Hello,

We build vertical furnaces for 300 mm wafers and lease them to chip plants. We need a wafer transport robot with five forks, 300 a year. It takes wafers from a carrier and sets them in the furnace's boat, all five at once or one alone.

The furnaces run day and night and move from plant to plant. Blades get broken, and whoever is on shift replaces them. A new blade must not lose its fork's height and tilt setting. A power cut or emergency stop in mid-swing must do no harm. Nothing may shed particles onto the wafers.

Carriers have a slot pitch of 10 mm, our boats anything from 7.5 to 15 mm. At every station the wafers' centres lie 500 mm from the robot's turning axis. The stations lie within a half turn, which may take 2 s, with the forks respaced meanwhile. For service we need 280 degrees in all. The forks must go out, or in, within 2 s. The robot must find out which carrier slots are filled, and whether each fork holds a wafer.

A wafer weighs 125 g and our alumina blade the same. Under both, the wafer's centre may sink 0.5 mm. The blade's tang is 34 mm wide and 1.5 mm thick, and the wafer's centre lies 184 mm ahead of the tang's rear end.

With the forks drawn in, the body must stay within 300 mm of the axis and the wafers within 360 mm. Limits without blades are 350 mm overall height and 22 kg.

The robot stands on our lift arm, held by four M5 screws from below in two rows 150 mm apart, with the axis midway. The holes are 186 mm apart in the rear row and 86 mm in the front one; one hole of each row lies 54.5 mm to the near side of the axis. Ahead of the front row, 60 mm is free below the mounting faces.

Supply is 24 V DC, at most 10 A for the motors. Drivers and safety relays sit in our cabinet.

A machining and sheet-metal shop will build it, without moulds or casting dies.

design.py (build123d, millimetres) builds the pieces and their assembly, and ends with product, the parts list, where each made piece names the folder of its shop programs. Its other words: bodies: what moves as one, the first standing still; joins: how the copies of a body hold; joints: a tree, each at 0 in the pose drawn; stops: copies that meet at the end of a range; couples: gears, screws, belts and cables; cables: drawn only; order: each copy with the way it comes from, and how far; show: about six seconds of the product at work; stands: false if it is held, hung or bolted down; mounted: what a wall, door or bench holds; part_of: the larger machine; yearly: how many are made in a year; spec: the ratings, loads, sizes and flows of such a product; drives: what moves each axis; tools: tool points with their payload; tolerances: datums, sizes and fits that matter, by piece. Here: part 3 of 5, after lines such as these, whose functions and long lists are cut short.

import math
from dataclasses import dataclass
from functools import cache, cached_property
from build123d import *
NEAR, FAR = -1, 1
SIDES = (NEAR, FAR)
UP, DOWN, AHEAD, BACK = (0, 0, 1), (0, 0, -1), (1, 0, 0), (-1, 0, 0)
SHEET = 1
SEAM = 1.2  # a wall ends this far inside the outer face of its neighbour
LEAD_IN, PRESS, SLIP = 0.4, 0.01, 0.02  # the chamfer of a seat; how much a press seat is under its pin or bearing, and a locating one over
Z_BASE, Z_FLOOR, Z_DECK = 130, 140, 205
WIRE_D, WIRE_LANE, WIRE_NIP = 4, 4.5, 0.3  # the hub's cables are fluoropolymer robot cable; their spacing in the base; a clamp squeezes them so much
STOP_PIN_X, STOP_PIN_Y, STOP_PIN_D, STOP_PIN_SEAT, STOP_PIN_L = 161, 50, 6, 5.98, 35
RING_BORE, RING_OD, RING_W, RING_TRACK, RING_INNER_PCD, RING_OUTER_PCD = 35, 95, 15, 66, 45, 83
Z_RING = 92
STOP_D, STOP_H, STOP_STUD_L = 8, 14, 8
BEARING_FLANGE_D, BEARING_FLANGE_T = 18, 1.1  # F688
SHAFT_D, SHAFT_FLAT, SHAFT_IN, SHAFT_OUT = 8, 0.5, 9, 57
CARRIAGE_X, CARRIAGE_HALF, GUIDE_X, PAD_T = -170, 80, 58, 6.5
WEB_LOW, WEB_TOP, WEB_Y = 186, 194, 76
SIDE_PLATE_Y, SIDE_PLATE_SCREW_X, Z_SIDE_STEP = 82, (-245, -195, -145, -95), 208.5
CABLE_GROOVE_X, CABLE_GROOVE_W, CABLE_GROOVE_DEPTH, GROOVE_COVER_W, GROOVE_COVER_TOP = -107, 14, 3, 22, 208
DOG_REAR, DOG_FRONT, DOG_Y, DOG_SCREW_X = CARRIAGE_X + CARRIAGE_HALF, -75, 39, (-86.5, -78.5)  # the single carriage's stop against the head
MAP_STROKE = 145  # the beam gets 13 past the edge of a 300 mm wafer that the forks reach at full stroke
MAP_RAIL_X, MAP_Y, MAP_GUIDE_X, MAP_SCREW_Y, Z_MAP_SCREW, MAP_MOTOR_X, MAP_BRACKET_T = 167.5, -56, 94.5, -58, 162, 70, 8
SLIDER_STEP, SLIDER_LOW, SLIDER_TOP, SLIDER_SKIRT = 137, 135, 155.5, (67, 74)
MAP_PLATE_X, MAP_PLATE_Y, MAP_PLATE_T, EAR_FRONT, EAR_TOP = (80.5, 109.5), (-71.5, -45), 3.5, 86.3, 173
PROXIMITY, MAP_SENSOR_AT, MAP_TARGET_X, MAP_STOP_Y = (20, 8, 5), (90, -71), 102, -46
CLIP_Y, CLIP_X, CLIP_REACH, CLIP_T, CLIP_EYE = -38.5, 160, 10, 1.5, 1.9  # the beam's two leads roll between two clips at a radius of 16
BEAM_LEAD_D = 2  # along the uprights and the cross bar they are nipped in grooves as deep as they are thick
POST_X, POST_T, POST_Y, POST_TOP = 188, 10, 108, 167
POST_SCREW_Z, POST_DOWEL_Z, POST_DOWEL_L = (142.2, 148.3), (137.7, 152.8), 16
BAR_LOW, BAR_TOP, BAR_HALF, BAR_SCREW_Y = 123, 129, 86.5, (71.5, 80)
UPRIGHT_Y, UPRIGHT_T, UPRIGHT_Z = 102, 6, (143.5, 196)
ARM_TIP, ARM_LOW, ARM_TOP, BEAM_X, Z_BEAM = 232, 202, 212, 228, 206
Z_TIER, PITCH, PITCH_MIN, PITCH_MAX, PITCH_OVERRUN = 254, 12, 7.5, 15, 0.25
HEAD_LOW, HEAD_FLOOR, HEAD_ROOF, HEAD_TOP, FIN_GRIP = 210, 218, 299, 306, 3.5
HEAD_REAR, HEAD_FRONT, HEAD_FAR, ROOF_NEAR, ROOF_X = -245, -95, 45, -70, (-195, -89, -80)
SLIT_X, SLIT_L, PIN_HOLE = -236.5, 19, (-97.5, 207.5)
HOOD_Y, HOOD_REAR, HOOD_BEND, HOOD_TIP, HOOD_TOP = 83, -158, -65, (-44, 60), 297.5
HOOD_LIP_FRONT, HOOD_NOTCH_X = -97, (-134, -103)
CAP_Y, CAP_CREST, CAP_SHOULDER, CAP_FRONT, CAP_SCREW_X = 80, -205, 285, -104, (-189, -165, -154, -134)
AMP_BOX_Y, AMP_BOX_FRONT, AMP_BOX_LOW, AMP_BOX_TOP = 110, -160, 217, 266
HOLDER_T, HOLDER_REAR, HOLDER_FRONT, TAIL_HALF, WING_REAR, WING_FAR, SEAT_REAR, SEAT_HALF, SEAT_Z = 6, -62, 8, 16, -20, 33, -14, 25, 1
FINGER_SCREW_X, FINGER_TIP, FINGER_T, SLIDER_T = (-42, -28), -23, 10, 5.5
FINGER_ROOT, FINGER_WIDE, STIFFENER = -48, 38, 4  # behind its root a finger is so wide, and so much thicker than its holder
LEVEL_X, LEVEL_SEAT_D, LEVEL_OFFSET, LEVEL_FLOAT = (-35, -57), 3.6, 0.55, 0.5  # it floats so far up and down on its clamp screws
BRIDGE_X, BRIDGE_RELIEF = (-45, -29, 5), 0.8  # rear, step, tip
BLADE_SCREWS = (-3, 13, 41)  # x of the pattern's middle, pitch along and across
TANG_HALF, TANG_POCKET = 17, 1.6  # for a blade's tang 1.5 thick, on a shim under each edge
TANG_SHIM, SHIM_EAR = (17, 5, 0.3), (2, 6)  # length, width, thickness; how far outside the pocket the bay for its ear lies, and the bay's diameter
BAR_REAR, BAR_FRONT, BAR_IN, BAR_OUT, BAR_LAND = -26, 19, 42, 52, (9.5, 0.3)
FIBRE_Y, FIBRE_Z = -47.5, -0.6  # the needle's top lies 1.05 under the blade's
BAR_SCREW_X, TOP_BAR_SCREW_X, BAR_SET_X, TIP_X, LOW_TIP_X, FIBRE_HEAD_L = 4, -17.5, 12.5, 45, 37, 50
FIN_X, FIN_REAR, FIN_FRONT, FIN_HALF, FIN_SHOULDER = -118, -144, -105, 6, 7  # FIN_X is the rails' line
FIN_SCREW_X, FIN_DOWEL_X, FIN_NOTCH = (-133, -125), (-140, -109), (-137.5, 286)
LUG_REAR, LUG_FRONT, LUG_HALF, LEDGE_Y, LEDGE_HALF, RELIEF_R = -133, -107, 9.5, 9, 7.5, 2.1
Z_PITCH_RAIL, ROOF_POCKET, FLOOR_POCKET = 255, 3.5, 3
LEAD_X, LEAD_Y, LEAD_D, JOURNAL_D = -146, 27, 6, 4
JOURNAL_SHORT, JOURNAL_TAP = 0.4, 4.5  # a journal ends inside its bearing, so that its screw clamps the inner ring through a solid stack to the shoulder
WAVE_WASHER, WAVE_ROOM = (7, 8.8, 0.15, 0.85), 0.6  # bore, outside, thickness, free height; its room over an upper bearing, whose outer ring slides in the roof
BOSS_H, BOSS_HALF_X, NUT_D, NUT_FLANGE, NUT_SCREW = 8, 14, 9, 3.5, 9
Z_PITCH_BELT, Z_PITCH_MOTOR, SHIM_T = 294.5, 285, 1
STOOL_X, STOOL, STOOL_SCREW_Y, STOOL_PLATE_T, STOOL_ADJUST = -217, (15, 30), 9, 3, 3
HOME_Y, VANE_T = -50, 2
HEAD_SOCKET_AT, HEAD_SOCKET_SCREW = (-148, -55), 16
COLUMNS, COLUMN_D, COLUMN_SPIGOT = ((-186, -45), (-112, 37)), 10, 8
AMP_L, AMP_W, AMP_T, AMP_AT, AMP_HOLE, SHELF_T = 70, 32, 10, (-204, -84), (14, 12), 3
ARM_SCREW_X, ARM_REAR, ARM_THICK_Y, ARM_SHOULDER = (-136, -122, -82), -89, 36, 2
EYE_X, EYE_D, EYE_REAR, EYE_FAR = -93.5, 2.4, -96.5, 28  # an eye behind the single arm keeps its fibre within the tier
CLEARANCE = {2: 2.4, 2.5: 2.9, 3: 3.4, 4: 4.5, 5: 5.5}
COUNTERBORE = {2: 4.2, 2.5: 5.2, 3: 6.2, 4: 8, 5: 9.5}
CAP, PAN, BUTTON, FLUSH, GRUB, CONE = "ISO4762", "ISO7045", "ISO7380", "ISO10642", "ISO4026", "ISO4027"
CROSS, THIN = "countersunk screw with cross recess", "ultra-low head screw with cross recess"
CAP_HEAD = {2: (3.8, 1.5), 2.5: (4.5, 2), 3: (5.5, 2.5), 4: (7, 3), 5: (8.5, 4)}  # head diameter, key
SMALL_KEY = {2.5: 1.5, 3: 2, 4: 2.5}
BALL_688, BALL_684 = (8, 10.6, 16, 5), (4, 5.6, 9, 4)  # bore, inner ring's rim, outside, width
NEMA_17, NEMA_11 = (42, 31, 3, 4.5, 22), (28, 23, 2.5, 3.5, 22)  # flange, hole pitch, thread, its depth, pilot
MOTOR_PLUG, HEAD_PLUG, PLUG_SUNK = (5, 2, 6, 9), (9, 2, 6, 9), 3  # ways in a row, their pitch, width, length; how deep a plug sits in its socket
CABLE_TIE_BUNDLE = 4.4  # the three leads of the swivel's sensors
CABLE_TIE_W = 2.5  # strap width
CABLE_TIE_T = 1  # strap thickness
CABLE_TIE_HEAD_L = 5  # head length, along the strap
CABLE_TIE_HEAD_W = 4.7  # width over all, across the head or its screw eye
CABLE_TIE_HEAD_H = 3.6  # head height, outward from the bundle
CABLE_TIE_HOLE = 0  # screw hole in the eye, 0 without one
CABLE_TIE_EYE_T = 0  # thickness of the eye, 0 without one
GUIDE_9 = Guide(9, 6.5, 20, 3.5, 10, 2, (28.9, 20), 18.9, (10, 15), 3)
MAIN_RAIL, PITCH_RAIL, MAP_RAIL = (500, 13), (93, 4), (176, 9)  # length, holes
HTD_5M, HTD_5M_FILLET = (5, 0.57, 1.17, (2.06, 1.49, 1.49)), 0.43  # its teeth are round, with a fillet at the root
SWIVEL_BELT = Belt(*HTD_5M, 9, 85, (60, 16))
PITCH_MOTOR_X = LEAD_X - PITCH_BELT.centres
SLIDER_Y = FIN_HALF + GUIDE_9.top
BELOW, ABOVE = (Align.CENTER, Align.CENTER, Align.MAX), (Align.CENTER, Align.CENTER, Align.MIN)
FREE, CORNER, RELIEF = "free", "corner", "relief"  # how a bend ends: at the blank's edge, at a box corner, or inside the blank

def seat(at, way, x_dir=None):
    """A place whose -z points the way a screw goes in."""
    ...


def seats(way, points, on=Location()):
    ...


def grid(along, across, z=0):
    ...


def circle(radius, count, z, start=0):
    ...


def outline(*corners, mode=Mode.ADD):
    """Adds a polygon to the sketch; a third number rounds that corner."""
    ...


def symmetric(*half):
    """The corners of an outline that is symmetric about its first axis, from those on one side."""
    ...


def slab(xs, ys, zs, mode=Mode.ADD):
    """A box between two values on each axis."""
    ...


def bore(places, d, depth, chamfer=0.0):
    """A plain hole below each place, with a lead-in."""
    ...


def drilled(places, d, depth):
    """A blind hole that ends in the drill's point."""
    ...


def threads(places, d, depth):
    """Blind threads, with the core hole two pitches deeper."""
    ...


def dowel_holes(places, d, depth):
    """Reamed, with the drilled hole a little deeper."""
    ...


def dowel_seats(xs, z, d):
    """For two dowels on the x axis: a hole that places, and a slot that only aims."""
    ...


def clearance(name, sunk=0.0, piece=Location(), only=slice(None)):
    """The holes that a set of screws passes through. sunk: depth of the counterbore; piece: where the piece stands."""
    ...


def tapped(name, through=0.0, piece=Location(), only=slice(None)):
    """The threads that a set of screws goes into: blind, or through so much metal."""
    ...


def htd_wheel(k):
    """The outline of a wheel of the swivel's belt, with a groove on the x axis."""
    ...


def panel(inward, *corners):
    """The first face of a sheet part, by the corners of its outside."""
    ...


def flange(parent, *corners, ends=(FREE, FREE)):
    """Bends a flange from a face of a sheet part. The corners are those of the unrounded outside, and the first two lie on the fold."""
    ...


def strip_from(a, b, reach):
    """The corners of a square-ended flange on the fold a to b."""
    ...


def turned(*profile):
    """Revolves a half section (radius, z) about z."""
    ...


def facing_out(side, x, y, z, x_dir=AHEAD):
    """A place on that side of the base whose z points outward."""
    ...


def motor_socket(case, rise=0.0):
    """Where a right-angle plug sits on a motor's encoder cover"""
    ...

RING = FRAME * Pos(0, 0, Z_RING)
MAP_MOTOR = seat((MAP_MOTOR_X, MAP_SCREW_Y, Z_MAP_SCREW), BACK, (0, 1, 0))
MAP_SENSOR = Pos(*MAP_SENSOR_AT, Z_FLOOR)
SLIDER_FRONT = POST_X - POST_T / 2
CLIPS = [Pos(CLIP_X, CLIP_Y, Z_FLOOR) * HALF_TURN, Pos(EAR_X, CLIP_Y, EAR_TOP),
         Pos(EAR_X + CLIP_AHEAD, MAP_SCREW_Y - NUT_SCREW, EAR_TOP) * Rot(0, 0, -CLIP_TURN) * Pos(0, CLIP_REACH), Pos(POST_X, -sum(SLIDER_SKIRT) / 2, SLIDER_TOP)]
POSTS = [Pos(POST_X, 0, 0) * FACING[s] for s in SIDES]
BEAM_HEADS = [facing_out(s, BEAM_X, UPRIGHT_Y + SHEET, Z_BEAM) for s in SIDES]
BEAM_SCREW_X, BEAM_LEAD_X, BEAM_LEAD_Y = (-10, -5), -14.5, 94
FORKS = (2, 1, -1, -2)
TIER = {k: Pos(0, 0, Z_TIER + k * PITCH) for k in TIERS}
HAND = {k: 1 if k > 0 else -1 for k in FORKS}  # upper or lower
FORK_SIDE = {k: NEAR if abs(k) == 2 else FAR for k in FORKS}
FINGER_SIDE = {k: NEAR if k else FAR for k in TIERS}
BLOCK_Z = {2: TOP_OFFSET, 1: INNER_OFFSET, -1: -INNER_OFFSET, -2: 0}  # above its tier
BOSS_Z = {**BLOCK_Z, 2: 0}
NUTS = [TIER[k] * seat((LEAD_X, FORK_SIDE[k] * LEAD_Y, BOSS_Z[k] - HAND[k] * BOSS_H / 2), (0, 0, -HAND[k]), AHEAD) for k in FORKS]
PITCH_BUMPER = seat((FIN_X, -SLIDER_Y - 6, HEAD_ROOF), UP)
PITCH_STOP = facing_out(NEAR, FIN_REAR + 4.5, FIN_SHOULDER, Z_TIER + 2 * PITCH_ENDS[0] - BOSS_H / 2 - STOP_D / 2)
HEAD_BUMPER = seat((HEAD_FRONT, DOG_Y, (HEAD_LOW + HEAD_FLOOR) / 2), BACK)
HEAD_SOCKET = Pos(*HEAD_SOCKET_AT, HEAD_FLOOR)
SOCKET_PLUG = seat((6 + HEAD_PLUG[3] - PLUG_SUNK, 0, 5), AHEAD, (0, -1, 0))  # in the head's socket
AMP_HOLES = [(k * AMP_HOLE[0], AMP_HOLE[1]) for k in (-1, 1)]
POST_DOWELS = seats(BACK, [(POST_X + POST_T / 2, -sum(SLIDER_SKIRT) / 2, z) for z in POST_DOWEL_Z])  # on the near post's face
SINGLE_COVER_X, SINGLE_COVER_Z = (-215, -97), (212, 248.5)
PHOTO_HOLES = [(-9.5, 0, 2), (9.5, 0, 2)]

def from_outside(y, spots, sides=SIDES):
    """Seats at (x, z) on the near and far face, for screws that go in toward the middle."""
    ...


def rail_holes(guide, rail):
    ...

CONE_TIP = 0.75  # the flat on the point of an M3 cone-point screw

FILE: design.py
# ---------------------------------------------------------------- mapping slide

def make_mapping_slider():
    """A bar that runs out past the nose."""
    (inner, outer), low, (rear, front), (near, far) = SLIDER_SKIRT, Z_FLOOR + GUIDE_9.top, MAP_PLATE_X, MAP_PLATE_Y
    with BuildPart() as slider:
        slab((SLIDER_STEP, SLIDER_FRONT), (-outer, -inner), (SLIDER_LOW, SLIDER_TOP))
        slab((MAP_TARGET_X, SLIDER_STEP), (-outer, -inner), (Z_FLOOR + 1.5, low))
        with BuildSketch(Plane.XY.offset(low)):
            outline((rear, near), (SLIDER_STEP - 4, near, 3.2), (SLIDER_STEP, -outer), (SLIDER_FRONT, -outer), (SLIDER_FRONT, -inner), (EAR_FRONT, -inner, 3.1), (EAR_FRONT, far), (rear, far))
        extrude(amount=SLIDER_TOP - low)
        with BuildSketch(Plane.XY.offset(low)):
            outline((rear, near), (front + 5, near), (front + 5, -inner), (front - 4, -inner, 3.1), (front, MAP_STOP_Y - 6), (front, far), (rear, far))
        extrude(amount=MAP_PLATE_T)
        slab((rear, EAR_FRONT), (near, far), (low, EAR_TOP))
        slab((rear, EAR_FRONT), (MAP_SCREW_Y - NUT_D / 2 - 0.1, MAP_SCREW_Y + NUT_D / 2 + 0.1), (Z_MAP_SCREW - NUT_D / 2 - 0.5, EAR_TOP), Mode.SUBTRACT)
        clearance("Mapping slider screw")
        tapped("Mapping nut screw", EAR_FRONT - rear)
        tapped("Clip screw", only=slice(1, 3))
        tapped("Post screw")
        dowel_holes([place * Pos(0, 0, -POST_T) for place in POST_DOWELS], 3 - PRESS, POST_DOWEL_L - POST_T + 0.5)
    return slider.part


def make_mapping_bracket():
    near, far, top = MAP_SCREW_Y - NEMA_11[0] / 2 - 1, MAP_SCREW_Y + NEMA_11[0] / 2 + 1, Z_MAP_SCREW + NEMA_11[0] / 2 + 1
    with BuildPart() as bracket:
        with BuildSketch(Plane.YZ.offset(MAP_MOTOR_X)):  # the home sensor's lead passes the cut corner
            outline((near + 7, Z_FLOOR), (far, Z_FLOOR), (far, top), (near, top), (near, Z_FLOOR + 7))
        extrude(amount=MAP_BRACKET_T)
        bore([MAP_MOTOR * Rot(180, 0, 0)], NEMA_11[4] + 0.1, MAP_BRACKET_T, LEAD_IN)
        clearance("Mapping motor screw", 3)
        tapped("Mapping bracket screw")
    return bracket.part


def lead_groove(plane, at, length):
    """A groove along the front of a bar, into which a beam lead is pressed"""
    with BuildSketch(plane, mode=Mode.PRIVATE) as section, Locations((POST_T / 2, at)):
        Rectangle(BEAM_LEAD_D, BEAM_LEAD_D - WIRE_NIP, align=(Align.MAX, Align.CENTER))
    extrude(section.sketch, length, mode=Mode.SUBTRACT)


def make_cross_bar():
    with BuildPart() as bar:
        slab((-POST_T / 2, POST_T / 2), (-BAR_HALF, BAR_HALF), (BAR_LOW, BAR_TOP))
        lead_groove(Plane.XZ.offset(-BAR_HALF), (BAR_LOW + BAR_TOP) / 2, 2 * BAR_HALF)
        clearance("Cross bar screw", piece=POSTS[0])
    return bar.part


def make_mapping_post():
    """The near one carries the whole yoke. It is set level on its screws, and then reamed and pinned together with the slider."""
    inner, fork = SLIDER_SKIRT[0], UPRIGHT_Y - UPRIGHT_T - 0.6
    with BuildPart() as post:
        with BuildSketch(Plane.YZ):
            outline((-inner, BAR_TOP), (-BAR_HALF - 3.5, BAR_TOP, 3.2), (-BAR_HALF - 3.5, BAR_LOW), (-BAR_HALF - 6, BAR_LOW), (-POST_Y, BAR_LOW + 11), (-POST_Y, POST_TOP), (-UPRIGHT_Y, POST_TOP),
                    (-UPRIGHT_Y, UPRIGHT_Z[0] - 3.5, 3.2), (-fork, UPRIGHT_Z[0] - 3.5, 3.2), (-fork, SLIDER_TOP), (-inner, SLIDER_TOP))
        extrude(amount=POST_T / 2, both=True)
        clearance("Post screw", piece=POSTS[0])
        bore([POSTS[0].inverse() * place for place in POST_DOWELS], 3 - PRESS, POST_T, 0.3)
        clearance("Upright screw", POST_Y - UPRIGHT_Y - 4.5, POSTS[0])
        tapped("Cross bar screw", piece=POSTS[0], only=slice(2))
        tapped("Clip screw", piece=POSTS[0], only=slice(3, 4))
        threads([facing_out(NEAR, 0, POST_Y, BAR_LOW + 15)], 3, 3.5)  # left open
    return post.part

def make_mapping_upright():
    with BuildPart() as upright:
        slab((-POST_T / 2, POST_T / 2), (-UPRIGHT_Y, UPRIGHT_T - UPRIGHT_Y), UPRIGHT_Z)
        lead_groove(Plane.XY, UPRIGHT_T / 2 - UPRIGHT_Y, UPRIGHT_Z[1])
        tapped("Upright screw", UPRIGHT_T, POSTS[0], slice(2))
        tapped("Mapping arm screw", UPRIGHT_T, POSTS[0], slice(2))
    return upright.part


def mapping_arm(side):
    y, rear, front = side * (UPRIGHT_Y + SHEET), POST_X - POST_T / 2, POST_X + 8
    with BuildPart() as arm:
        corners = [(rear, POST_TOP + 1), (front - 3, POST_TOP + 1), (front - 3, ARM_LOW - 6), (front, ARM_LOW - 3), (front, ARM_LOW), (ARM_TIP, ARM_LOW), (ARM_TIP, ARM_TOP), (rear, ARM_TOP)]
        face = panel((0, -side, 0), *[(x, y, z) for x, z in corners])
        flange(face, *strip_from((rear, y, ARM_TOP), (ARM_TIP, y, ARM_TOP), (0, -side * 6, 0)))
        bore([BEAM_HEADS[side > 0] * Pos(x, 0, 0) for x in (0, BEAM_LEAD_X)], 3.5, SHEET)  # for the beam and for the lead
        clearance("Mapping arm screw")
        clearance("Beam head screw")
    return arm.part


def make_near_mapping_arm():
    return mapping_arm(NEAR)


def make_far_mapping_arm():
    return mapping_arm(FAR)


# ---------------------------------------------------------------- head

def side_plate(side, top):
    """Rises from a carriage through the slot beside the deck."""
    rear, front = CARRIAGE_X - CARRIAGE_HALF, CARRIAGE_X + CARRIAGE_HALF
    with BuildPart() as plate:
        with BuildSketch(Plane.XZ.offset(-side * (WEB_Y + SIDE_PLATE_Y) / 2)):
            shoulder = [(front, Z_SIDE_STEP), (HEAD_FRONT, Z_SIDE_STEP, 3.2), (HEAD_FRONT, top)] if side == NEAR else [(front, Z_SIDE_STEP, 3.2), (DOG_FRONT, Z_SIDE_STEP), (DOG_FRONT, top)]
            outline((rear, WEB_LOW - 1), (front, WEB_LOW - 1), *shoulder, (rear, top))
        extrude(amount=(SIDE_PLATE_Y - WEB_Y) / 2, both=True)
        slab((rear, front), (side * SIDE_PLATE_Y, side * (SIDE_PLATE_Y + 0.5)), (WEB_LOW - 1, Z_SIDE_STEP))
        slab((rear, CABLE_GROOVE_X), (side * (WEB_Y - 0.5), side * WEB_Y), (WEB_TOP, HEAD_LOW))  # a land that sets the height of what is screwed on
        with Locations((CABLE_GROOVE_X, side * WEB_Y, top)):  # for the flat cable and its cover
            Box(CABLE_GROOVE_W, 2 * CABLE_GROOVE_DEPTH, top, align=BELOW, mode=Mode.SUBTRACT)
            Box(GROOVE_COVER_W + 1, SHEET, top, align=BELOW, mode=Mode.SUBTRACT)
        clearance("Side plate screw")
        if side == NEAR:
            with BuildSketch(Plane.XZ.offset(WEB_Y)), Locations((SLIT_X, HEAD_LOW + 3)):
                SlotOverall(SLIT_L, 4.4)
            extrude(amount=SIDE_PLATE_Y - WEB_Y, mode=Mode.SUBTRACT)
            clearance("Head screw", SIDE_PLATE_Y - WEB_Y - 3)
            bore(from_outside(SIDE_PLATE_Y + 0.5, [PIN_HOLE], [NEAR]), 1.5, SIDE_PLATE_Y - WEB_Y + 0.5)
        else:
            clearance("Dog screw")
            tapped("Single arm screw")
            tapped("Single amplifier screw", SIDE_PLATE_Y - WEB_Y)
            tapped("Single cover screw", SIDE_PLATE_Y - WEB_Y)
    return plate.part


def make_near_side_plate():
    return side_plate(NEAR, HEAD_FLOOR)


def make_far_side_plate():
    return side_plate(FAR, Z_TIER - HOLDER_T / 2)


def lead_seats(z, way, fit, room=0.0):
    """The seats of the pitch screws' bearings, and of the two columns that line them up."""
    places = seats(way, [(LEAD_X, s * LEAD_Y, z) for s in SIDES])
    bore(places, BALL_684[2] + fit, BALL_684[3] + room, LEAD_IN)
    bore(places, BALL_684[1] + 1.4, HEAD_FLOOR - HEAD_LOW)
    bore(seats(way, [(*at, z) for at in COLUMNS]), COLUMN_SPIGOT + SLIP, 2, LEAD_IN)


def make_head_floor():
    vent = SLIT_X + SLIT_L / 2 + 2
    with BuildPart() as floor:
        with BuildSketch(Plane.XY.offset(HEAD_LOW)):
            outline((HEAD_REAR, HEAD_FAR), (HEAD_REAR, -60), (vent, -60, 6), (vent, -WEB_Y), (HEAD_FRONT, -WEB_Y), (HEAD_FRONT, HEAD_FAR))
            with Locations(*[((LUG_REAR + LUG_FRONT) / 2, s * (FIN_HALF + 10.5)) for s in SIDES]):  # the rails and the bottom slider dip through these
                RectangleRounded(LUG_FRONT - LUG_REAR + 4, 21, 3.2, mode=Mode.SUBTRACT)
            with Locations((CABLE_GROOVE_X, -WEB_Y)):
                RectangleRounded(CABLE_GROOVE_W, 12, 3.5, mode=Mode.SUBTRACT)
        extrude(amount=HEAD_FLOOR - HEAD_LOW)
        with BuildSketch(Plane.XY.offset(HEAD_FLOOR)):  # for the bottom slider's finger
            outline((LUG_FRONT - 2, -FINGER_WIDE - 2, 3.2), (HEAD_FRONT, -FINGER_WIDE - 2), (HEAD_FRONT, 2 - SLIDER_Y), (LUG_FRONT - 2, 2 - SLIDER_Y))
        extrude(amount=-FLOOR_POCKET, mode=Mode.SUBTRACT)
        lead_seats(HEAD_FLOOR, DOWN, -PRESS)
        dowel_seats(FIN_DOWEL_X, HEAD_FLOOR, 3)
        clearance("Fin screw", HEAD_FLOOR - HEAD_LOW - FIN_GRIP)
        clearance("Stool screw", 4.5)
        clearance("Column screw")
        bore([Pos(*at, HEAD_FLOOR) for at in COLUMNS], CLEARANCE[4], HEAD_FLOOR - HEAD_LOW)
        tapped("Amplifier screw", HEAD_FLOOR - HEAD_LOW)
        tapped("Head socket screw", HEAD_FLOOR - HEAD_LOW)
        tapped("Head screw")
        tapped("Head side screw")
        threads([HEAD_BUMPER], 3, 6)
    return floor.part


def make_head_roof():
    with BuildPart() as roof:
        with BuildSketch(Plane.XY.offset(HEAD_ROOF)):
            outline((ROOF_X[0], ROOF_NEAR), (ROOF_X[1], ROOF_NEAR), (ROOF_X[2], -SLIDER_Y - 10), (ROOF_X[2], 5 - SLIDER_Y), (HEAD_FRONT, HEAD_FAR - 0.5), (ROOF_X[0], HEAD_FAR - 0.5))
        extrude(amount=HEAD_TOP - HEAD_ROOF)
        with BuildSketch(Plane.XY.offset(HEAD_ROOF)), Locations(*[(FIN_X, s * (FIN_HALF + SLIDER_Y + 1) / 2) for s in SIDES]):  # for the rails and the top block
            RectangleRounded(GUIDE_9.block[1] + 5, GUIDE_9.top + 1, 3.2)
        extrude(amount=ROOF_POCKET, mode=Mode.SUBTRACT)
        lead_seats(HEAD_ROOF, UP, SLIP, WAVE_ROOM)
        bore([PITCH_BUMPER], 3, HEAD_TOP - HEAD_ROOF)
        clearance("Fin screw", HEAD_TOP - HEAD_ROOF - FIN_GRIP)
        clearance("Column screw")
        tapped("Head cap screw", HEAD_TOP - HEAD_ROOF)
        tapped("Sensor screw", HEAD_TOP - HEAD_ROOF, only=slice(14, 16))
        tapped("Hood screw")
    return roof.part


def make_fin():
    """The upright that carries a pitch rail on each face, against a shoulder."""
    with BuildPart() as fin:
        with BuildSketch(Plane.XZ):  # the belt passes the notch
            outline((FIN_REAR, HEAD_FLOOR), (FIN_FRONT, HEAD_FLOOR), (FIN_FRONT, HEAD_ROOF), (FIN_NOTCH[0], HEAD_ROOF), (*FIN_NOTCH, 5.5), (FIN_REAR, FIN_NOTCH[1]))
        extrude(amount=FIN_SHOULDER, both=True)
        for s in SIDES:
            slab((FIN_X - GUIDE_9.width / 2, FIN_FRONT), (s * FIN_HALF, s * FIN_SHOULDER), (HEAD_FLOOR, HEAD_ROOF), Mode.SUBTRACT)
        tapped("Pitch rail screw", 2 * FIN_HALF, only=slice(PITCH_RAIL[1]))
        tapped("Fin screw")
        tapped("Sensor screw", only=slice(16, 18))
        bore([PITCH_STOP], 4, 2 * FIN_SHOULDER)
        dowel_holes(seats(UP, [(x, 0, HEAD_FLOOR) for x in FIN_DOWEL_X]), 3 - PRESS, 6)
    return fin.part


def make_column():
    r, pilot, high = COLUMN_D / 2, COLUMN_SPIGOT / 2 - 0.01, HEAD_ROOF - HEAD_FLOOR
    with BuildPart() as column:
        turned((0, -1.8), (pilot - 0.4, -1.8), (pilot, -1.4), (pilot, 0), (r, 0), (r, high), (pilot, high), (pilot, high + 1.4), (pilot - 0.4, high + 1.8), (0, high + 1.8))
        threads([seat((0, 0, -1.8), UP), seat((0, 0, high + 1.8), DOWN)], 4, 12)
    return column.part


def finger_holes(tier):
    """For a holder's two levelling screws, and its two clamp screws with room to float."""
    s = FINGER_SIDE[tier]
    bore(from_outside(TAIL_HALF + FINGER_T, [(x, 0) for x in LEVEL_X], [s]), 3, FINGER_T)
    bore([facing_out(s, LEVEL_X[1], FINGER_WIDE, 0)], CLEARANCE[3], FINGER_WIDE - TAIL_HALF - FINGER_T)
    bore(from_outside(TAIL_HALF + FINGER_T, [(x, 0) for x in FINGER_SCREW_X], [s]), 3 + 2 * LEVEL_FLOAT + 0.1, FINGER_T)


def pitch_slider(tier):
    """Rides on a block and a nut, and reaches forward to the near side of its holder. z = 0 is the middle of its tier."""
    s, z, n, out = FORK_SIDE[tier], BLOCK_Z[tier], FORKS.index(tier), HAND[tier]
    inner, outer, ledge = s * SLIDER_Y, s * (SLIDER_Y + SLIDER_T), FIN_X - GUIDE_9.block[1] / 2
    rear, front, back, boss, vane = FIN_FRONT + 1, HOLDER_REAR - 4, LEAD_X - BOSS_HALF_X, s * (LEAD_Y + 7), VANE_T / 2
    low, high = min(z - LUG_HALF, -HOLDER_T / 2), max(z + LUG_HALF, HOLDER_T / 2)
    finger = [(FINGER_TIP, -TAIL_HALF), (FINGER_TIP, -TAIL_HALF - FINGER_T), (FINGER_ROOT, -TAIL_HALF - FINGER_T, 3.1), (FINGER_ROOT, -FINGER_WIDE), (rear, -FINGER_WIDE)]
    if s == NEAR:
        plate = [(LUG_FRONT, inner), *finger, (rear, outer, 2.5), (LUG_FRONT, outer)]
        stiffener = [plate[0], (FINGER_ROOT, inner), *plate[4:]]
    else:  # it crosses in front of the fin, and is thick only where it clears the outer slider
        plate = [(LUG_FRONT, outer), (front, outer), (front, -TAIL_HALF, 3), *finger, (rear, inner, 2.95), (LUG_FRONT, inner)]
        stiffener = [*plate[:2], (front, 2 - TAIL_HALF), (rear, 2 - TAIL_HALF), *plate[-2:]]
    with BuildPart() as slider:
        slab((LUG_REAR, LUG_FRONT), (inner, outer), (low, high))
        slab((LUG_REAR, ledge), (s * LEDGE_Y, inner), (z - LEDGE_HALF, z + LEDGE_HALF))  # against the block's reference side
        with BuildSketch(Plane.XY.offset(BOSS_Z[tier])):  # the nut's boss
            outline((ledge, s * LEDGE_Y), (LUG_REAR, s * LEDGE_Y), (LUG_REAR, inner, 2.6), (back, inner), (back, boss), (LEAD_X + BOSS_HALF_X, boss), (LEAD_X + BOSS_HALF_X, outer, 2.6), (ledge, outer))
        extrude(amount=BOSS_H / 2, both=True)
        bore([Pos(ledge, inner - s * RELIEF_R, high)], 2 * RELIEF_R, high - low)
        with BuildSketch():
            outline(*plate)
        extrude(amount=HOLDER_T / 2, both=True)
        with BuildSketch(Plane.XY.offset(out * HOLDER_T / 2)):
            outline(*stiffener)
        extrude(amount=out * STIFFENER)
        if tier == 2:  # the home sensor's vane
            with BuildSketch():
                half = [(5, boss + 1), (5, boss), (vane, boss, 2.6), (vane, HOME_Y - 4)]
                outline(*((LEAD_X + c[0], *c[1:]) for c in half), *((LEAD_X - c[0], *c[1:]) for c in reversed(half)))
            extrude(amount=BOSS_H / 2, both=True)
            slab((LEAD_X - vane, LEAD_X + vane), (HOME_Y - 4, HOME_Y + 4), (0, 7))
        if tier == -2:  # the limit sensor's vane reaches round into its slot
            with BuildSketch():
                outline((back + 6, inner), (back + 2, inner, 2.6), (back + 2, -vane, 2.1), (FIN_REAR - 7, -vane), (FIN_REAR - 7, vane), (back - 2, vane), (back - 2, boss), (back + 6, boss))
            extrude(amount=BOSS_H / 2, both=True)
        bore([TIER[tier].inverse() * NUTS[n] * Rot(180, 0, 0)], NUT_D + 0.1, BOSS_H, LEAD_IN)
        clearance("Nut screw", BOSS_H - 5, TIER[tier], slice(2 * n, 2 * n + 2))
        clearance("Slider screw", 0, TIER[tier], slice(4 * n, 4 * n + 4))
        finger_holes(tier)
    return slider.part


def make_top_slider():
    return pitch_slider(2)


def make_upper_slider():
    return pitch_slider(1)


def make_lower_slider():
    return pitch_slider(-1)


def make_bottom_slider():
    return pitch_slider(-2)


def make_motor_stool():
    """The post from which the pitch motor hangs, shaft up."""
    with BuildPart() as stool:
        with Locations((STOOL_X, 0, HEAD_FLOOR)):
            Box(*STOOL, Z_PITCH_MOTOR - HEAD_FLOOR, align=ABOVE)
        tapped("Stool screw")
        tapped("Stool plate screw")
    return stool.part


def make_stool_plate():
    """It slides forward to take the belt off, and back to tension it."""
    half = STOOL[1] / 2 + 1
    with BuildPart() as plate:
        with BuildSketch(Plane.XY.offset(Z_PITCH_MOTOR)):
            outline(*symmetric((STOOL_X - 9, half, 2), (PITCH_MOTOR_X + half, half, 2)))
            with Locations((PITCH_MOTOR_X, 0)):
                Circle(NEMA_11[4] / 2 + 0.15, mode=Mode.SUBTRACT)
            with Locations(*[(STOOL_X - 1, s * STOOL_SCREW_Y) for s in SIDES]):
                SlotCenterToCenter(STOOL_ADJUST + 1, CLEARANCE[4], mode=Mode.SUBTRACT)
        extrude(amount=STOOL_PLATE_T)
        clearance("Pitch motor screw")
    return plate.part


def make_holder():
    """The seat of one blade. z = 0 is the middle of its tier. To change a blade, it comes off the two cone points, which keep its height and tilt."""
    with BuildPart() as holder:
        with BuildSketch():
            outline((HOLDER_REAR, -TAIL_HALF), (WING_REAR, -TAIL_HALF, 3), (WING_REAR, -BAR_IN), (HOLDER_FRONT, -BAR_IN), (HOLDER_FRONT, WING_FAR),
                    (WING_REAR, WING_FAR), (WING_REAR, TAIL_HALF, 3), (HOLDER_REAR, TAIL_HALF))
        extrude(amount=HOLDER_T / 2, both=True)
        for half, low in ((SEAT_HALF, SEAT_Z), (TANG_HALF, SEAT_Z - TANG_POCKET)):
            with BuildSketch(Plane.XY.offset(low)):
                outline(*symmetric((SEAT_REAR, half, 2.1), (HOLDER_FRONT, half)))
            extrude(amount=HOLDER_T, mode=Mode.SUBTRACT)
        bore([Pos(BLADE_SCREWS[0], s * (TANG_HALF + SHIM_EAR[0]), SEAT_Z) for s in SIDES], SHIM_EAR[1], TANG_POCKET)
        tapped("Blade screw", HOLDER_T, TIER[2], slice(4))
        tapped("Bridge screw", HOLDER_T, TIER[2])
        threads(from_outside(TAIL_HALF, [(x, 0) for x in FINGER_SCREW_X]), 3, 7.5)
        level_seats = from_outside(TAIL_HALF, list(zip(LEVEL_X, (-LEVEL_OFFSET, LEVEL_OFFSET))))
        drilled(level_seats, 1, 2)
        bore(level_seats, 1, 2, (LEVEL_SEAT_D - 1) / 2)
        threads(from_outside(BAR_IN, [(x, 0) for x in (BAR_SCREW_X, TOP_BAR_SCREW_X)], [NEAR]), 2, 5.5)
    return holder.part


def make_tang_shim():
    """Lies under one edge of a blade's tang, caught by its ear. Each is picked from a set of 0.2 to 0.4 in steps of 0.02, which rolls the blade by 0.7 mrad a step."""
    length, width, thickness = TANG_SHIM
    with BuildPart() as shim:
        with BuildSketch():
            with Locations((0, width / 2 + 0.2 - TANG_HALF)):
                RectangleRounded(length, width, 1)
            with Locations((0, -TANG_HALF - SHIM_EAR[0])):
                Circle(SHIM_EAR[1] / 2 - 0.25)
        extrude(amount=thickness)
    return shim.part


def make_blade_clamp():
    """Bridges the pocket, and presses on the tang of an alumina blade that stands 0.1 to 0.3 proud of it."""
    with BuildPart() as clamp:
        with BuildSketch(), Locations((BLADE_SCREWS[0], 0)):
            RectangleRounded(HOLDER_FRONT - SEAT_REAR - 1, 2 * SEAT_HALF - 1, 2)
        extrude(amount=2)
        clearance("Blade screw", 0, TIER[2] * Pos(0, 0, SEAT_Z), slice(4))
    return clamp.part


def make_levelling_bridge():
    """Carries the spirit level by which the top fork is set; the others are set to gauge blocks from that fork: height and tilt by their cone screws, roll by their shims.
    It stands clear of finger and blade clamp."""
    (rear, step, tip), lap, half, low = BRIDGE_X, -TAIL_HALF - SLIDER_T, TAIL_HALF / 2, HOLDER_T / 2
    with BuildPart() as bridge:
        with BuildSketch(Plane.XY.offset(low + BRIDGE_RELIEF)):
            outline((rear, lap), (step, lap), (step, -half, 3.5), (tip, -half), (tip, half), (rear, half))
        extrude(amount=4.5 - BRIDGE_RELIEF)
        slab((rear, step), (lap, half), (low + BRIDGE_RELIEF, low + 7))
        slab((rear, step), (-half, half), (low, low + BRIDGE_RELIEF))
        clearance("Bridge screw", piece=TIER[2])
    return bridge.part


def fibre_bar(screw_x, land=None):
    with BuildPart() as bar:
        slab((BAR_REAR, BAR_FRONT), (-BAR_OUT, -BAR_IN), (-HOLDER_T / 2, HOLDER_T / 2))
        with BuildSketch(Plane.XY.offset(1.7)), Locations((BAR_REAR, FIBRE_Y)):  # the fibre's groove
            SlotOverall(-2 * BAR_REAR, 3.4)
        extrude(amount=-HOLDER_T, mode=Mode.SUBTRACT)
        if land:
            slab((land[0], BAR_FRONT), (-BAR_OUT, land[1] - BAR_OUT), (-HOLDER_T, HOLDER_T), Mode.SUBTRACT)
        drilled([seat((BAR_FRONT, FIBRE_Y, FIBRE_Z), BACK)], 3.05, BAR_FRONT + 2)
        bore([facing_out(NEAR, screw_x, BAR_OUT, 0)], COUNTERBORE[2], BAR_OUT - BAR_IN - 1.5)
        bore([facing_out(NEAR, screw_x, BAR_OUT, 0)], CLEARANCE[2], BAR_OUT - BAR_IN)
        bore([facing_out(NEAR, BAR_SET_X, BAR_OUT, FIBRE_Z)], 3, BAR_OUT + FIBRE_Y)
    return bar.part


def make_sensor_bar():
    return fibre_bar(BAR_SCREW_X, BAR_LAND)


def make_top_sensor_bar():
    return fibre_bar(TOP_BAR_SCREW_X)


def make_single_arm():
    """Carries the middle holder from the far side plate, and is thick where it is clear of the forks. A shoulder against the plate aims it. z = 0 is the middle of its tier."""
    tail, waist, front, finger = ARM_SCREW_X[0] - 7, WEB_Y - 12, HOLDER_REAR, TAIL_HALF + FINGER_T
    back = [(front, waist + 5), (DOG_FRONT, SIDE_PLATE_Y), (tail, SIDE_PLATE_Y), (tail, waist), (ARM_REAR, waist, 9)]
    lug = [(ARM_REAR, EYE_FAR, 3.2), (EYE_REAR, EYE_FAR), (EYE_REAR, TAIL_HALF)]
    with BuildPart() as arm:
        with BuildSketch():
            outline(*back, *lug, (FINGER_TIP, TAIL_HALF), (FINGER_TIP, finger), (FINGER_ROOT, finger, 3.2), (FINGER_ROOT, FINGER_WIDE), (front, FINGER_WIDE, 3.2))
        extrude(amount=HOLDER_T / 2, both=True)
        with BuildSketch(Plane.XY.offset(-HOLDER_T / 2 - ARM_SHOULDER)):
            outline(*back, (ARM_REAR, ARM_THICK_Y), (front, ARM_THICK_Y))
        extrude(amount=ARM_SHOULDER + HOLDER_T + STIFFENER)
        slab((tail, front), (WEB_Y, SIDE_PLATE_Y), (-HOLDER_T / 2 - ARM_SHOULDER, -HOLDER_T / 2), Mode.SUBTRACT)
        bore([seat((EYE_X, TAIL_HALF, FIBRE_Z), (0, 1, 0))], EYE_D, EYE_FAR - TAIL_HALF, LEAD_IN)
        clearance("Single arm screw", piece=TIER[0])
        finger_holes(0)
    return arm.part


def make_amplifier_shelf():
    with BuildPart() as shelf:
        with BuildSketch(Plane.XY.offset(HEAD_FLOOR)), Locations(AMP_AT):
            RectangleRounded(AMP_L + 6, 2 * (AMP_BOX_Y + AMP_AT[1] - 3), 3)
        extrude(amount=SHELF_T)
        clearance("Amplifier screw")
        tapped("Amplifier cover screw", SHELF_T)
    return shelf.part


def make_amplifier_cover():
    y, rear, inner = -AMP_BOX_Y, HEAD_REAR - SHEET, -HOOD_Y - 0.5
    with BuildPart() as cover:
        face = panel((0, 1, 0), *[(x, y, z) for x, z in ((rear, AMP_BOX_LOW), (AMP_BOX_FRONT, AMP_BOX_LOW), (AMP_BOX_FRONT, AMP_BOX_TOP), (rear, AMP_BOX_TOP))])
        for z, edge in ((AMP_BOX_TOP, -CAP_Y), (AMP_BOX_LOW, inner)):
            flange(face, *strip_from((rear, y, z), (AMP_BOX_FRONT, y, z), (0, edge - y, 0)), ends=(CORNER, CORNER))
        for x in (rear, AMP_BOX_FRONT):
            flange(face, *strip_from((x, y, AMP_BOX_LOW + SEAM), (x, y, AMP_BOX_TOP - SEAM), (0, -CAP_Y - 0.5 - y, 0)), ends=(CORNER, CORNER))
        bore([Pos(x, -CAP_Y - 8, AMP_BOX_TOP) for x in (-226, -197)], 3.5, SHEET)  # vents
        clearance("Amplifier cover screw")
    return cover.part


def make_hood():
    """The cover over the pitch unit's near side."""
    y, (tip_x, tip_y), low, high = -HOOD_Y, HOOD_TIP, HEAD_FLOOR - 3, HOOD_TOP - SEAM
    lip_y, inner, crest = ROOF_NEAR - SHEET, ROOF_X[1] + 4, HEAD_TOP + SHEET
    with BuildPart() as hood:
        corners = [(HOOD_REAR, HEAD_FLOOR + 0.5), (HEAD_FRONT - 20, HEAD_FLOOR - 1), (HEAD_FRONT, low), (HOOD_BEND, low), (HOOD_BEND, HOOD_TOP), (HOOD_REAR, HOOD_TOP)]
        face = panel((0, 1, 0), *[(x, y, z) for x, z in corners])
        half_way = ((HOOD_BEND + tip_x) / 2, (y - tip_y) / 2)
        flange(face, (HOOD_BEND, y, low), (HOOD_BEND, y, high), (tip_x, -tip_y, high), (tip_x, -tip_y, low + 6), (*half_way, low), ends=(FREE, CORNER))
        plan = [(HOOD_REAR, y), (HOOD_BEND, y), (tip_x, -tip_y), (inner, -tip_y), (inner, lip_y), (HOOD_REAR, lip_y)]
        top = flange(face, *[(*p, HOOD_TOP) for p in plan], ends=(FREE, CORNER))
        flange(top, *strip_from((HOOD_REAR, lip_y, HOOD_TOP), (HOOD_LIP_FRONT, lip_y, HOOD_TOP), (0, 0, crest - HOOD_TOP)), ends=(FREE, RELIEF))
        with Locations(*[(x, lip_y, crest) for x in HOOD_NOTCH_X]):
            Box(3, 2 * SHEET, 3.5, align=BELOW, mode=Mode.SUBTRACT)
        clearance("Hood screw")
    return hood.part


def make_head_cap():
    """The cover over the head's rear and far side."""
    top, rear, front, far = HEAD_TOP + SHEET, HEAD_REAR - SHEET, HOOD_REAR - 0.5, HEAD_FAR + SHEET
    with BuildPart() as cap:
        lid = panel(DOWN, (CAP_CREST, -CAP_Y, top), (front, -CAP_Y, top), (front, ROOF_NEAR + 0.5, top), (CAP_FRONT, ROOF_NEAR + 0.5, top), (CAP_FRONT, far, top), (CAP_CREST, far, top))
        profile = [(front, top), (CAP_CREST, top), (rear, CAP_SHOULDER)]
        flange(lid, *[(x, -CAP_Y, z) for x, z in (*profile, (rear, AMP_BOX_TOP + 0.5), (front, AMP_BOX_TOP + 0.5))], ends=(FREE, CORNER))
        corners = ((CAP_FRONT, top), *profile[1:], (rear, HEAD_LOW), (CAP_FRONT, HEAD_LOW))
        flange(lid, *[(x, far, z) for x, z in corners], ends=(FREE, CORNER))
        near, far = SEAM - CAP_Y, far - SEAM
        slant = flange(lid, (CAP_CREST, near, top), (CAP_CREST, far, top), (rear, far, CAP_SHOULDER), (rear, near, CAP_SHOULDER), ends=(CORNER, CORNER))
        corners = [(near, CAP_SHOULDER), (far, CAP_SHOULDER), (far, HEAD_LOW), (1 - WEB_Y, HEAD_LOW), (1 - WEB_Y, HEAD_FLOOR + 1), (near, HEAD_FLOOR + 1)]
        flange(slant, *[(rear, y, z) for y, z in corners])
        clearance("Head cap screw")
        clearance("Head side screw")
    return cap.part


def make_single_cover():
    """The cover over the single fork's amplifier, inside the far side plate."""
    (rear, front), (low, high), y, foot = SINGLE_COVER_X, SINGLE_COVER_Z, WEB_Y - AMP_T - 6, WEB_Y - SHEET
    with BuildPart() as cover:
        face = panel((0, 1, 0), (rear, y, low), (front, y, low), (front, y, high), (rear, y, high))
        for z, reach in ((low, foot - 3.5), (high, WEB_Y)):  # the lead comes up behind the lower flange
            flange(face, *strip_from((rear, y, z), (front, y, z), (0, reach - y, 0)), ends=(CORNER, FREE))
        end = flange(face, *strip_from((rear, y, low + SEAM), (rear, y, high - SEAM), (0, foot - y, 0)), ends=(CORNER, CORNER))
        flange(end, *strip_from((rear, foot, low + SEAM), (rear, foot, high - SEAM), (-11, 0, 0)))
        clearance("Single cover screw")
    return cover.part


# ---------------------------------------------------------------- bought parts

def key_socket(across, top, depth):
    with BuildSketch(Plane.XY.offset(top)) as socket:
        RegularPolygon(across / 2, 6, major_radius=False)
    extrude(socket.sketch, -depth, mode=Mode.SUBTRACT)


def cross_recess(across, top, depth):
    with Locations(*[Location((0, 0, top), (0, 0, a)) for a in (0, 90)]):
        Box(across, 0.22 * across, depth, align=BELOW, mode=Mode.SUBTRACT)


@cache
def make_screw(kind, d, length):
    r, tip = d / 2, [(0, -length), (0.38 * d, -length), (d / 2, 0.12 * d - length)]
    with BuildPart() as screw:
        if kind == CAP:
            head, key = CAP_HEAD[d]
            turned(*tip, (r, 0), (head / 2, 0), (head / 2, 0.9 * d), (head / 2 - 0.09 * d, d), (0, d))
            key_socket(key, d, 0.55 * d)
        elif kind == FLUSH:
            turned(*tip, (r, -0.62 * d), (1.12 * d, 0), (0, 0))
            key_socket(SMALL_KEY[d], 0, 0.44 * d)
        elif kind == CROSS:
            turned(*tip, (r, -0.62 * d), (1.12 * d, 0), (0, 0))
            cross_recess(d, 0, 0.44 * d)
        elif kind == THIN:
            turned(*tip, (r, 0), (d, 0), (d, 0.27 * d, 0.1 * d), (0, 0.27 * d))
            cross_recess(0.85 * d, 0.27 * d, 0.4 * d)
        elif kind in (GRUB, CONE):
            turned(*(tip if kind == GRUB else [(0, -length), (CONE_TIP / 2, -length), (r, r - CONE_TIP / 2 - length)]), (r, 0), (0, 0))
            key_socket(r, 0, 0.39 * d)
        elif kind == BUTTON:
            turned(*tip, (r, 0), (0.95 * d, 0), (0.95 * d, 0.08 * d), (0.75 * d, 0.36 * d, 0.5 * d), (0.38 * d, 0.55 * d), (0, 0.55 * d))
            key_socket(SMALL_KEY[d], 0.55 * d, 0.33 * d)
        else:
            head = {2: 2, 3: 2.8}[d]
            turned(*tip, (r, 0), (head, 0), (head, 0.8 * d, 0.45 * d), (0, 0.8 * d))
            cross_recess(d, 0.8 * d, 0.44 * d)
    return screw.part


def make_dowel(d, length):
    with BuildPart() as pin:
        turned((0, 0), (d / 2 - 0.3, 0), (d / 2, 0.6), (d / 2, length - 0.6), (d / 2 - 0.3, length), (0, length))
    return pin.part


def make_ring(bore_d, outside, width):
    """A spacer, or one ring of a ball bearing."""
    with BuildPart() as ring:
        Cylinder(outside / 2, width, align=ABOVE)
        Hole(bore_d / 2)
    return ring.part


def make_inner_ring(size):
    return make_ring(size[0], size[1], size[3])


def make_outer_ring(size):
    return make_ring(size[1] + 0.3, size[2], size[3])


def make_wave_washer():
    """Three waves, at their free height."""
    hole, outside, thickness, high = WAVE_WASHER
    wave = (high - thickness) / 2
    rims = [Edge.make_spline([circle(d / 2, 1, wave + wave * math.cos(math.radians(3 * a)), a)[0] for a in range(0, 360, 10)], periodic=True) for d in (hole, outside)]
    with BuildPart() as washer:
        extrude(Face.make_surface_from_curves(*rims), amount=thickness, dir=UP)
    return washer.part


def make_flanged_outer_ring(size):
    _, rim, outside, width = size
    r = rim / 2 + 0.15
    with BuildPart() as ring:
        turned((r, 0), (BEARING_FLANGE_D / 2, 0), (BEARING_FLANGE_D / 2, BEARING_FLANGE_T), (outside / 2, BEARING_FLANGE_T), (outside / 2, width - 0.2), (outside / 2 - 0.2, width), (r, width))
    return ring.part


def make_roller_outer_ring():
    p, h, c = RING_TRACK / 2 + 0.25, 4.2, RING_W / 2
    with BuildPart() as ring:
        turned((p, 0), (RING_OD / 2 - 0.7, 0), (RING_OD / 2, 0.7), (RING_OD / 2, RING_W - 0.7), (RING_OD / 2 - 0.7, RING_W), (p, RING_W), (p, c + h), (p + h, c), (p, c - h))
        clearance("Ring screw", 4.4, RING)
    return ring.part


def make_roller_inner_ring():
    p, h, c, r = RING_TRACK / 2, 4.2, RING_W / 2, RING_BORE / 2
    with BuildPart() as ring:
        turned((r, 0.7), (r + 0.7, 0), (p - 0.25, 0), (p - 0.25, c - h), (p, c - h), (p + h, c), (p, c + h), (p - 0.25, c + h), (p - 0.25, RING_W), (r + 0.7, RING_W), (r, RING_W - 0.7))
        tapped("Hub screw", RING_W, Pos(0, 0, Z_RING))
    return ring.part


def rail_section(guide, play):
    w, h = guide.width / 2 + play, guide.height
    half = [(w, -play), (w, 0.45 * h), (w - 0.12 * h, 0.58 * h), (w - 0.12 * h, 0.68 * h), (w, 0.8 * h), (w, h + play)]
    with BuildSketch(Plane.YZ) as section:
        outline(*half, *((-y, z) for y, z in reversed(half)))
    return section.sketch


def make_rail(guide, size):
    with BuildPart() as rail:
        extrude(rail_section(guide, 0), size[0] / 2, both=True)
        with Locations(*[(x, 0, guide.height) for x, _, _ in rail_holes(guide, size)]):
            CounterBoreHole(1.75, 3, guide.sink)
    return rail.part


def make_guide_block(guide):
    length, width = guide.block
    with BuildPart() as block:
        slab((-guide.steel / 2, guide.steel / 2), (-width / 2, width / 2), (guide.gap, guide.top))
        slab((-length / 2, length / 2), (0.3 - width / 2, width / 2 - 0.3), (guide.gap, guide.top - 0.5))
        extrude(rail_section(guide, 0.15), length, both=True, mode=Mode.SUBTRACT)
        bore([Pos(p) for p in grid(*guide.holes, guide.top)], 3, guide.deep)
    return block.part


def belt_back(belt):
    """The area inside a belt's back."""
    s = 0
    with BuildSketch(mode=Mode.PRIVATE) as back:
        with BuildLine():
            for _, run, wrap in belt.legs(belt.centres):
                Line(*[belt.point(s + u, belt.back) for u in (0, run)])
                ThreePointArc(*[belt.point(s + run + u, belt.back) for u in (0, wrap / 2, wrap)])
                s += run + wrap
        make_face()
    return back.sketch


def make_belt(belt):
    depth, root, tip = belt.tooth
    tooth = [(-root, 0), (-tip, depth), (tip, depth), (root, 0)]
    with BuildPart() as loop:
        with BuildSketch():
            add(belt_back(belt))
            outline(*[belt.point((k + 0.5) * belt.pitch + belt.shift + u, -belt.land - h) for k in range(belt.teeth) for u, h in tooth], mode=Mode.SUBTRACT)
        extrude(amount=belt.width / 2, both=True)
    return loop.part


def make_swivel_belt():
    belt, (depth, r, _), f = SWIVEL_BELT, SWIVEL_BELT.tooth, HTD_5M_FILLET
    flank = [(r + f, 0), (r + 0.3 * f, 0.3 * f), (r, f)]
    tooth = [*((-u, h) for u, h in flank), (0, depth), *reversed(flank)]
    teeth = [[belt.point((k + 0.5) * belt.pitch + u, -belt.land - h) for u, h in tooth] for k in range(belt.teeth)]
    with BuildPart() as loop:
        with BuildSketch():
            add(belt_back(belt))
            with BuildLine():
                add([Edge.make_three_point_arc(*points[i:i + 3]) for points in teeth for i in (0, 2, 4)])
                add([Edge.make_line(before[-1], after[0]) for before, after in zip(teeth, teeth[1:] + teeth[:1])])
            make_face(mode=Mode.SUBTRACT)
        extrude(amount=belt.width / 2, both=True)
    return loop.part


def make_pulley(belt, k, bore_d, flange_d, hub=None, set_screw=3, flats=(0,)):
    """z = 0 is the middle of the belt. hub: its diameter, where it ends, and the set screw's height; it ends in a boss for a bearing's inner ring."""
    tip, half, (depth, root, _) = belt.radius(k) - belt.land, belt.width / 2 + (0.5 if belt.width < 9 else 0.75), belt.tooth
    with BuildPart() as pulley:
        with BuildSketch():
            if belt is SWIVEL_BELT:
                add(htd_wheel(k))
            else:
                Circle(tip)
                with PolarLocations(tip, belt.wheels[k]):
                    SlotOverall(2.15 * depth + 0.1, 2 * root + 0.2, mode=Mode.SUBTRACT)
        extrude(amount=half, both=True)
        if flange_d:
            with Locations((0, 0, half + 0.5), (0, 0, -half - 0.5)):
                Cylinder(flange_d / 2, 1)
        if hub:
            turned((0, half), (hub[0] / 2, half), (hub[0] / 2, hub[1] - 0.5), (bore_d / 2 + 1.2, hub[1] - 0.5), (bore_d / 2 + 1.2, hub[1]), (0, hub[1]))
        Hole(bore_d / 2 + 0.01)
        bore([Rot(0, 0, angle) * seat((tip, 0, hub[2] if hub else 0), BACK) for angle in flats], set_screw, tip)
    return pulley.part


def socket(place, ways, pitch, width, length):
    """The keyed pocket for a plug at that place."""
    with Locations(place):
        Box((ways + 1) * pitch + 0.1, width + 0.1, length, align=ABOVE, mode=Mode.SUBTRACT)
        with Locations((0, width / 2, 0)):
            Box(2 * pitch + 0.1, 3.1, length, align=ABOVE, mode=Mode.SUBTRACT)

def make_motor_case(model, sockets=(0,)):
    """A motor behind its flange at z = 0; the last part of its length is the encoder's cover, with the socket."""
    (side, pitch, thread, deep, pilot), length, encoder, _ = model
    with BuildPart() as case:
        for top, tall, corner in ((0, 8, 0.1), (-8, length - encoder - 16, 0.14), (encoder + 8 - length, 8, 0.1), (encoder - length, encoder, 0.18)):
            with BuildSketch(Plane.XY.offset(top)) as section:
                Rectangle(side, side)
                chamfer(section.vertices(), corner * side * (0.6 if side < 30 else 1))
            extrude(amount=-tall)
        Cylinder(pilot / 2, 2, align=ABOVE)
        bore([Pos(0, 0, 2)], 8.2 if length > 80 else 5.2, 14)
        bore([Pos(p) for p in grid(pitch, pitch)], thread, deep)
        for rise in sockets:
            socket(motor_socket(model, rise), *MOTOR_PLUG)
    return case.part


def make_motor_shaft(d, length, flats=(0,)):
    with BuildPart() as shaft:
        turned((0, -11.8), (d / 2, -11.8), (d / 2, length - 0.3), (d / 2 - 0.3, length), (0, length))
        with Locations(*[Rot(0, 0, angle) for angle in flats]):
            slab((d / 2 - SHAFT_FLAT, d), (-d, d), (3, length), Mode.SUBTRACT)
    return shaft.part


def make_pitch_screw():
    """Right-hand thread above the middle and left-hand below. The pulley sits on the upper shoulder. z = 0 is the middle tier."""
    r, j, (bottom, top) = LEAD_D / 2, JOURNAL_D / 2 - 0.005, (HEAD_FLOOR - Z_TIER, HEAD_ROOF - Z_TIER)
    low, high, end = bottom + SHIM_T, 2 * Z_PITCH_BELT - (HEAD_ROOF - SHIM_T) - Z_TIER, BALL_684[3] - JOURNAL_SHORT
    with BuildPart() as screw:
        turned((0, bottom - end), (j, bottom - end), (j, low), (r, low), (r, high), (j, high), (j, top + end), (0, top + end))
        slab((j - 0.3, r), (-r, r), (high, top), Mode.SUBTRACT)
        bore([seat((0, 0, bottom - end), UP), Pos(0, 0, top + end)], 2.5, JOURNAL_TAP)
    return screw.part


def make_mapping_screw():
    """The mapping motor's shaft is its lead screw."""
    end = math.ceil(EAR_FRONT + NUT_FLANGE + MAP_STROKE + 2 - MAP_MOTOR_X)
    with BuildPart() as screw:
        turned((0, -11.8), (2.5, -11.8), (2.5, 4), (LEAD_D / 2, 4), (LEAD_D / 2, end - 0.5), (LEAD_D / 2 - 0.5, end), (0, end))
    return screw.part


def make_lead_nut(hole):
    """z = 0 is the flange's seat."""
    with BuildPart() as nut:
        with BuildSketch():
            SlotOverall(2 * NUT_SCREW + 7, NUT_D + 1)
        extrude(amount=-NUT_FLANGE)
        Cylinder(NUT_D / 2, BOSS_H - 1, align=ABOVE)
        Hole(LEAD_D / 2 + 0.02)
        bore([Pos(k * NUT_SCREW, 0, 0) for k in (-1, 1)], hole, NUT_FLANGE)
    return nut.part


def make_photo_sensor():
    """A slotted photo sensor; the vane passes along x."""
    with BuildPart() as sensor:
        Box(26, 7, 2, align=ABOVE)
        Box(6, 13.4, 12, align=ABOVE)
        slab((-3, 3), (-2.5, 2.5), (5, 12), Mode.SUBTRACT)
        bore([Pos(p) for p in PHOTO_HOLES], 3.2, 2)
    return sensor.part


def make_proximity_sensor():
    """It looks along x."""
    with BuildPart() as sensor:
        Box(*PROXIMITY, align=ABOVE)
        clearance("Mapping sensor screw", piece=MAP_SENSOR)
    return sensor.part


def make_lead_clip():
    with BuildPart() as clip:
        slab((-2.9, 2.9), (-CLIP_REACH - 3, 0), (0, CLIP_T))
        Box(5.8, 7, 2 * CLIP_EYE, align=ABOVE)
        with BuildSketch(Plane.YZ), Locations((0, CLIP_EYE)):
            SlotOverall(4.2, 1.9)
        extrude(amount=2.9, both=True, mode=Mode.SUBTRACT)
        clearance("Clip screw", piece=CLIPS[0], only=slice(1))
    return clip.part


def make_head_socket():
    with BuildPart() as housing:
        Box(12, 24, 11, align=ABOVE)
        with BuildSketch():
            SlotCenterToCenter(2 * HEAD_SOCKET_SCREW, 7, rotation=90)
        extrude(amount=2)
        socket(SOCKET_PLUG, *HEAD_PLUG)
        clearance("Head socket screw", piece=HEAD_SOCKET)
    return housing.part


def make_amplifier():
    with BuildPart() as amplifier:
        with BuildSketch():
            outline((-AMP_L / 2, AMP_W / 2), (-AMP_L / 2, 4 - AMP_W / 2), (4 - AMP_L / 2, -AMP_W / 2), (AMP_L / 2 - 4, -AMP_W / 2), (AMP_L / 2, 4 - AMP_W / 2), (AMP_L / 2, AMP_W / 2))
            with Locations(*AMP_HOLES):
                Circle(1.6, mode=Mode.SUBTRACT)
        extrude(amount=AMP_T)
    return amplifier.part


def make_fibre_head():
    """A barrel with a sleeve that guards the fibre, and a side-view needle whose tip is at z = 0."""
    with BuildPart() as head:
        turned((0, -FIBRE_HEAD_L), (1.3, -FIBRE_HEAD_L), (1.3, -36), (1.5, -36), (1.5, -22), (0.75, -21.5), (0.75, -1), (0.2, 0), (0, 0))
    return head.part


def make_beam_head():
    with BuildPart() as head:
        with BuildSketch(), Locations((ARM_TIP - BEAM_X - 10.5, 0)):
            RectangleRounded(21, 8, 1)
        extrude(amount=5)
        with Locations((BEAM_LEAD_X, 0)):  # the lead's bush
            Cylinder(1.5, SHEET, align=BELOW)
        bore(seats(UP, [(x, 0, 0) for x in BEAM_SCREW_X]), 2, 4)
    return head.part


def make_buffer(height, stud, stud_length):
    """A urethane buffer on a steel stud."""
    with BuildPart() as buffer:
        turned((0, -stud_length), (stud / 2, -stud_length), (stud / 2, 0), (STOP_D / 2, 0), (STOP_D / 2, height, 0.8), (0, height))
    return buffer.part


def make_stop_post(stud):
    """A steel shoulder stud in a urethane sleeve; it is struck from the side."""
    with BuildPart() as post:
        add(make_buffer(STOP_H, stud, STOP_STUD_L))
        key_socket(3, STOP_H, 3)
    return post.part


def make_stop_pin():
    """A hardened pin, pressed into the base plate, in a urethane sleeve; it is struck from the side."""
    r, deep = STOP_PIN_D / 2, Z_FLOOR - Z_BASE
    with BuildPart() as pin:
        turned((0, -deep), (r - 0.3, -deep), (r, 0.6 - deep), (r, 0), (STOP_D / 2, 0), (STOP_D / 2, STOP_H, 0.8), (0, STOP_H))
    return pin.part


def make_standoff(length):
    with BuildPart() as standoff:
        with BuildSketch():
            RegularPolygon(2.75, 6, major_radius=False)
        extrude(amount=length)
        Cylinder(1.5, 6, align=BELOW)
        bore([Pos(0, 0, length)], 3, 8)
    return standoff.part


def make_cable_tie_tie():
    r = CABLE_TIE_BUNDLE / 2
    with BuildPart() as tie:
        with Locations((-r - CABLE_TIE_T / 2, 0, -r - CABLE_TIE_HEAD_H / 2)):
            Box(CABLE_TIE_HEAD_L, CABLE_TIE_HEAD_W, CABLE_TIE_HEAD_H)
            fillet(tie.edges().filter_by(Axis.Z), CABLE_TIE_HEAD_L / 5)
            fillet(tie.faces().sort_by(Axis.Z)[0].edges(), CABLE_TIE_T / 3)
            Box(CABLE_TIE_T * 2, CABLE_TIE_W + 0.6, CABLE_TIE_HEAD_H, mode=Mode.SUBTRACT)  # the slot for the tail
            Box(CABLE_TIE_T, CABLE_TIE_W, CABLE_TIE_HEAD_H)  # the tail, cut flush
        with BuildSketch(Plane.XZ):  # the strap leaves the head sideways and comes back down into it
            Circle(r + CABLE_TIE_T)
            with Locations((-(r + CABLE_TIE_T) / 2, -(r + CABLE_TIE_T) / 2)):
                Rectangle(r + CABLE_TIE_T, r + CABLE_TIE_T)
            Circle(r, mode=Mode.SUBTRACT)
            with Locations((-r / 2, -r / 2)):
                Rectangle(r, r, mode=Mode.SUBTRACT)
        extrude(amount=CABLE_TIE_W / 2, both=True)
        if CABLE_TIE_HOLE:  # the screw eye below the head, its back flush with the head's side, so that the tail runs along the wall
            with BuildSketch(Plane((-r - CABLE_TIE_T / 2 - CABLE_TIE_HEAD_L / 2, 0, -r - CABLE_TIE_HEAD_H - CABLE_TIE_HOLE), (0, 1, 0), (1, 0, 0))):
                Circle(CABLE_TIE_HOLE)
                with Locations((0, CABLE_TIE_HOLE / 2 + 0.5)):
                    Rectangle(1.4 * CABLE_TIE_HOLE, CABLE_TIE_HOLE + 1)
                Circle(CABLE_TIE_HOLE / 2, mode=Mode.SUBTRACT)
            extrude(amount=CABLE_TIE_EYE_T)
    return tie.part


def make_clinch_nut():
    with BuildPart() as nut:
        turned((1.5, -0.9), (2.1, -0.9), (2.1, 0), (3.15, 0), (3.15, 1.5), (1.5, 1.5))
    return nut.part


def make_grommet():
    with BuildPart() as grommet:
        turned((6, -3), (8, -3), (9.2, -1.6), (9.2, -SHEET), (8, -SHEET), (8, 0), (10, 0), (10, 2, 1), (6, 2))
    return grommet.part


def make_plug(ways, pitch, width, length):
    """A two-row keyed plug; the wires enter at z = 0, or from the side on a motor's."""
    with BuildPart() as plug:
        Box((ways + 1) * pitch, width, length, align=ABOVE)
        slab((-pitch, pitch), (width / 2, width / 2 + 1.5), (length / 3, length))
        with Locations((0, 0, length)), GridLocations(pitch, pitch, ways, 2):
            Box(0.6 * pitch, 0.6 * pitch, length / 2, align=BELOW, mode=Mode.SUBTRACT)
    return plug.part
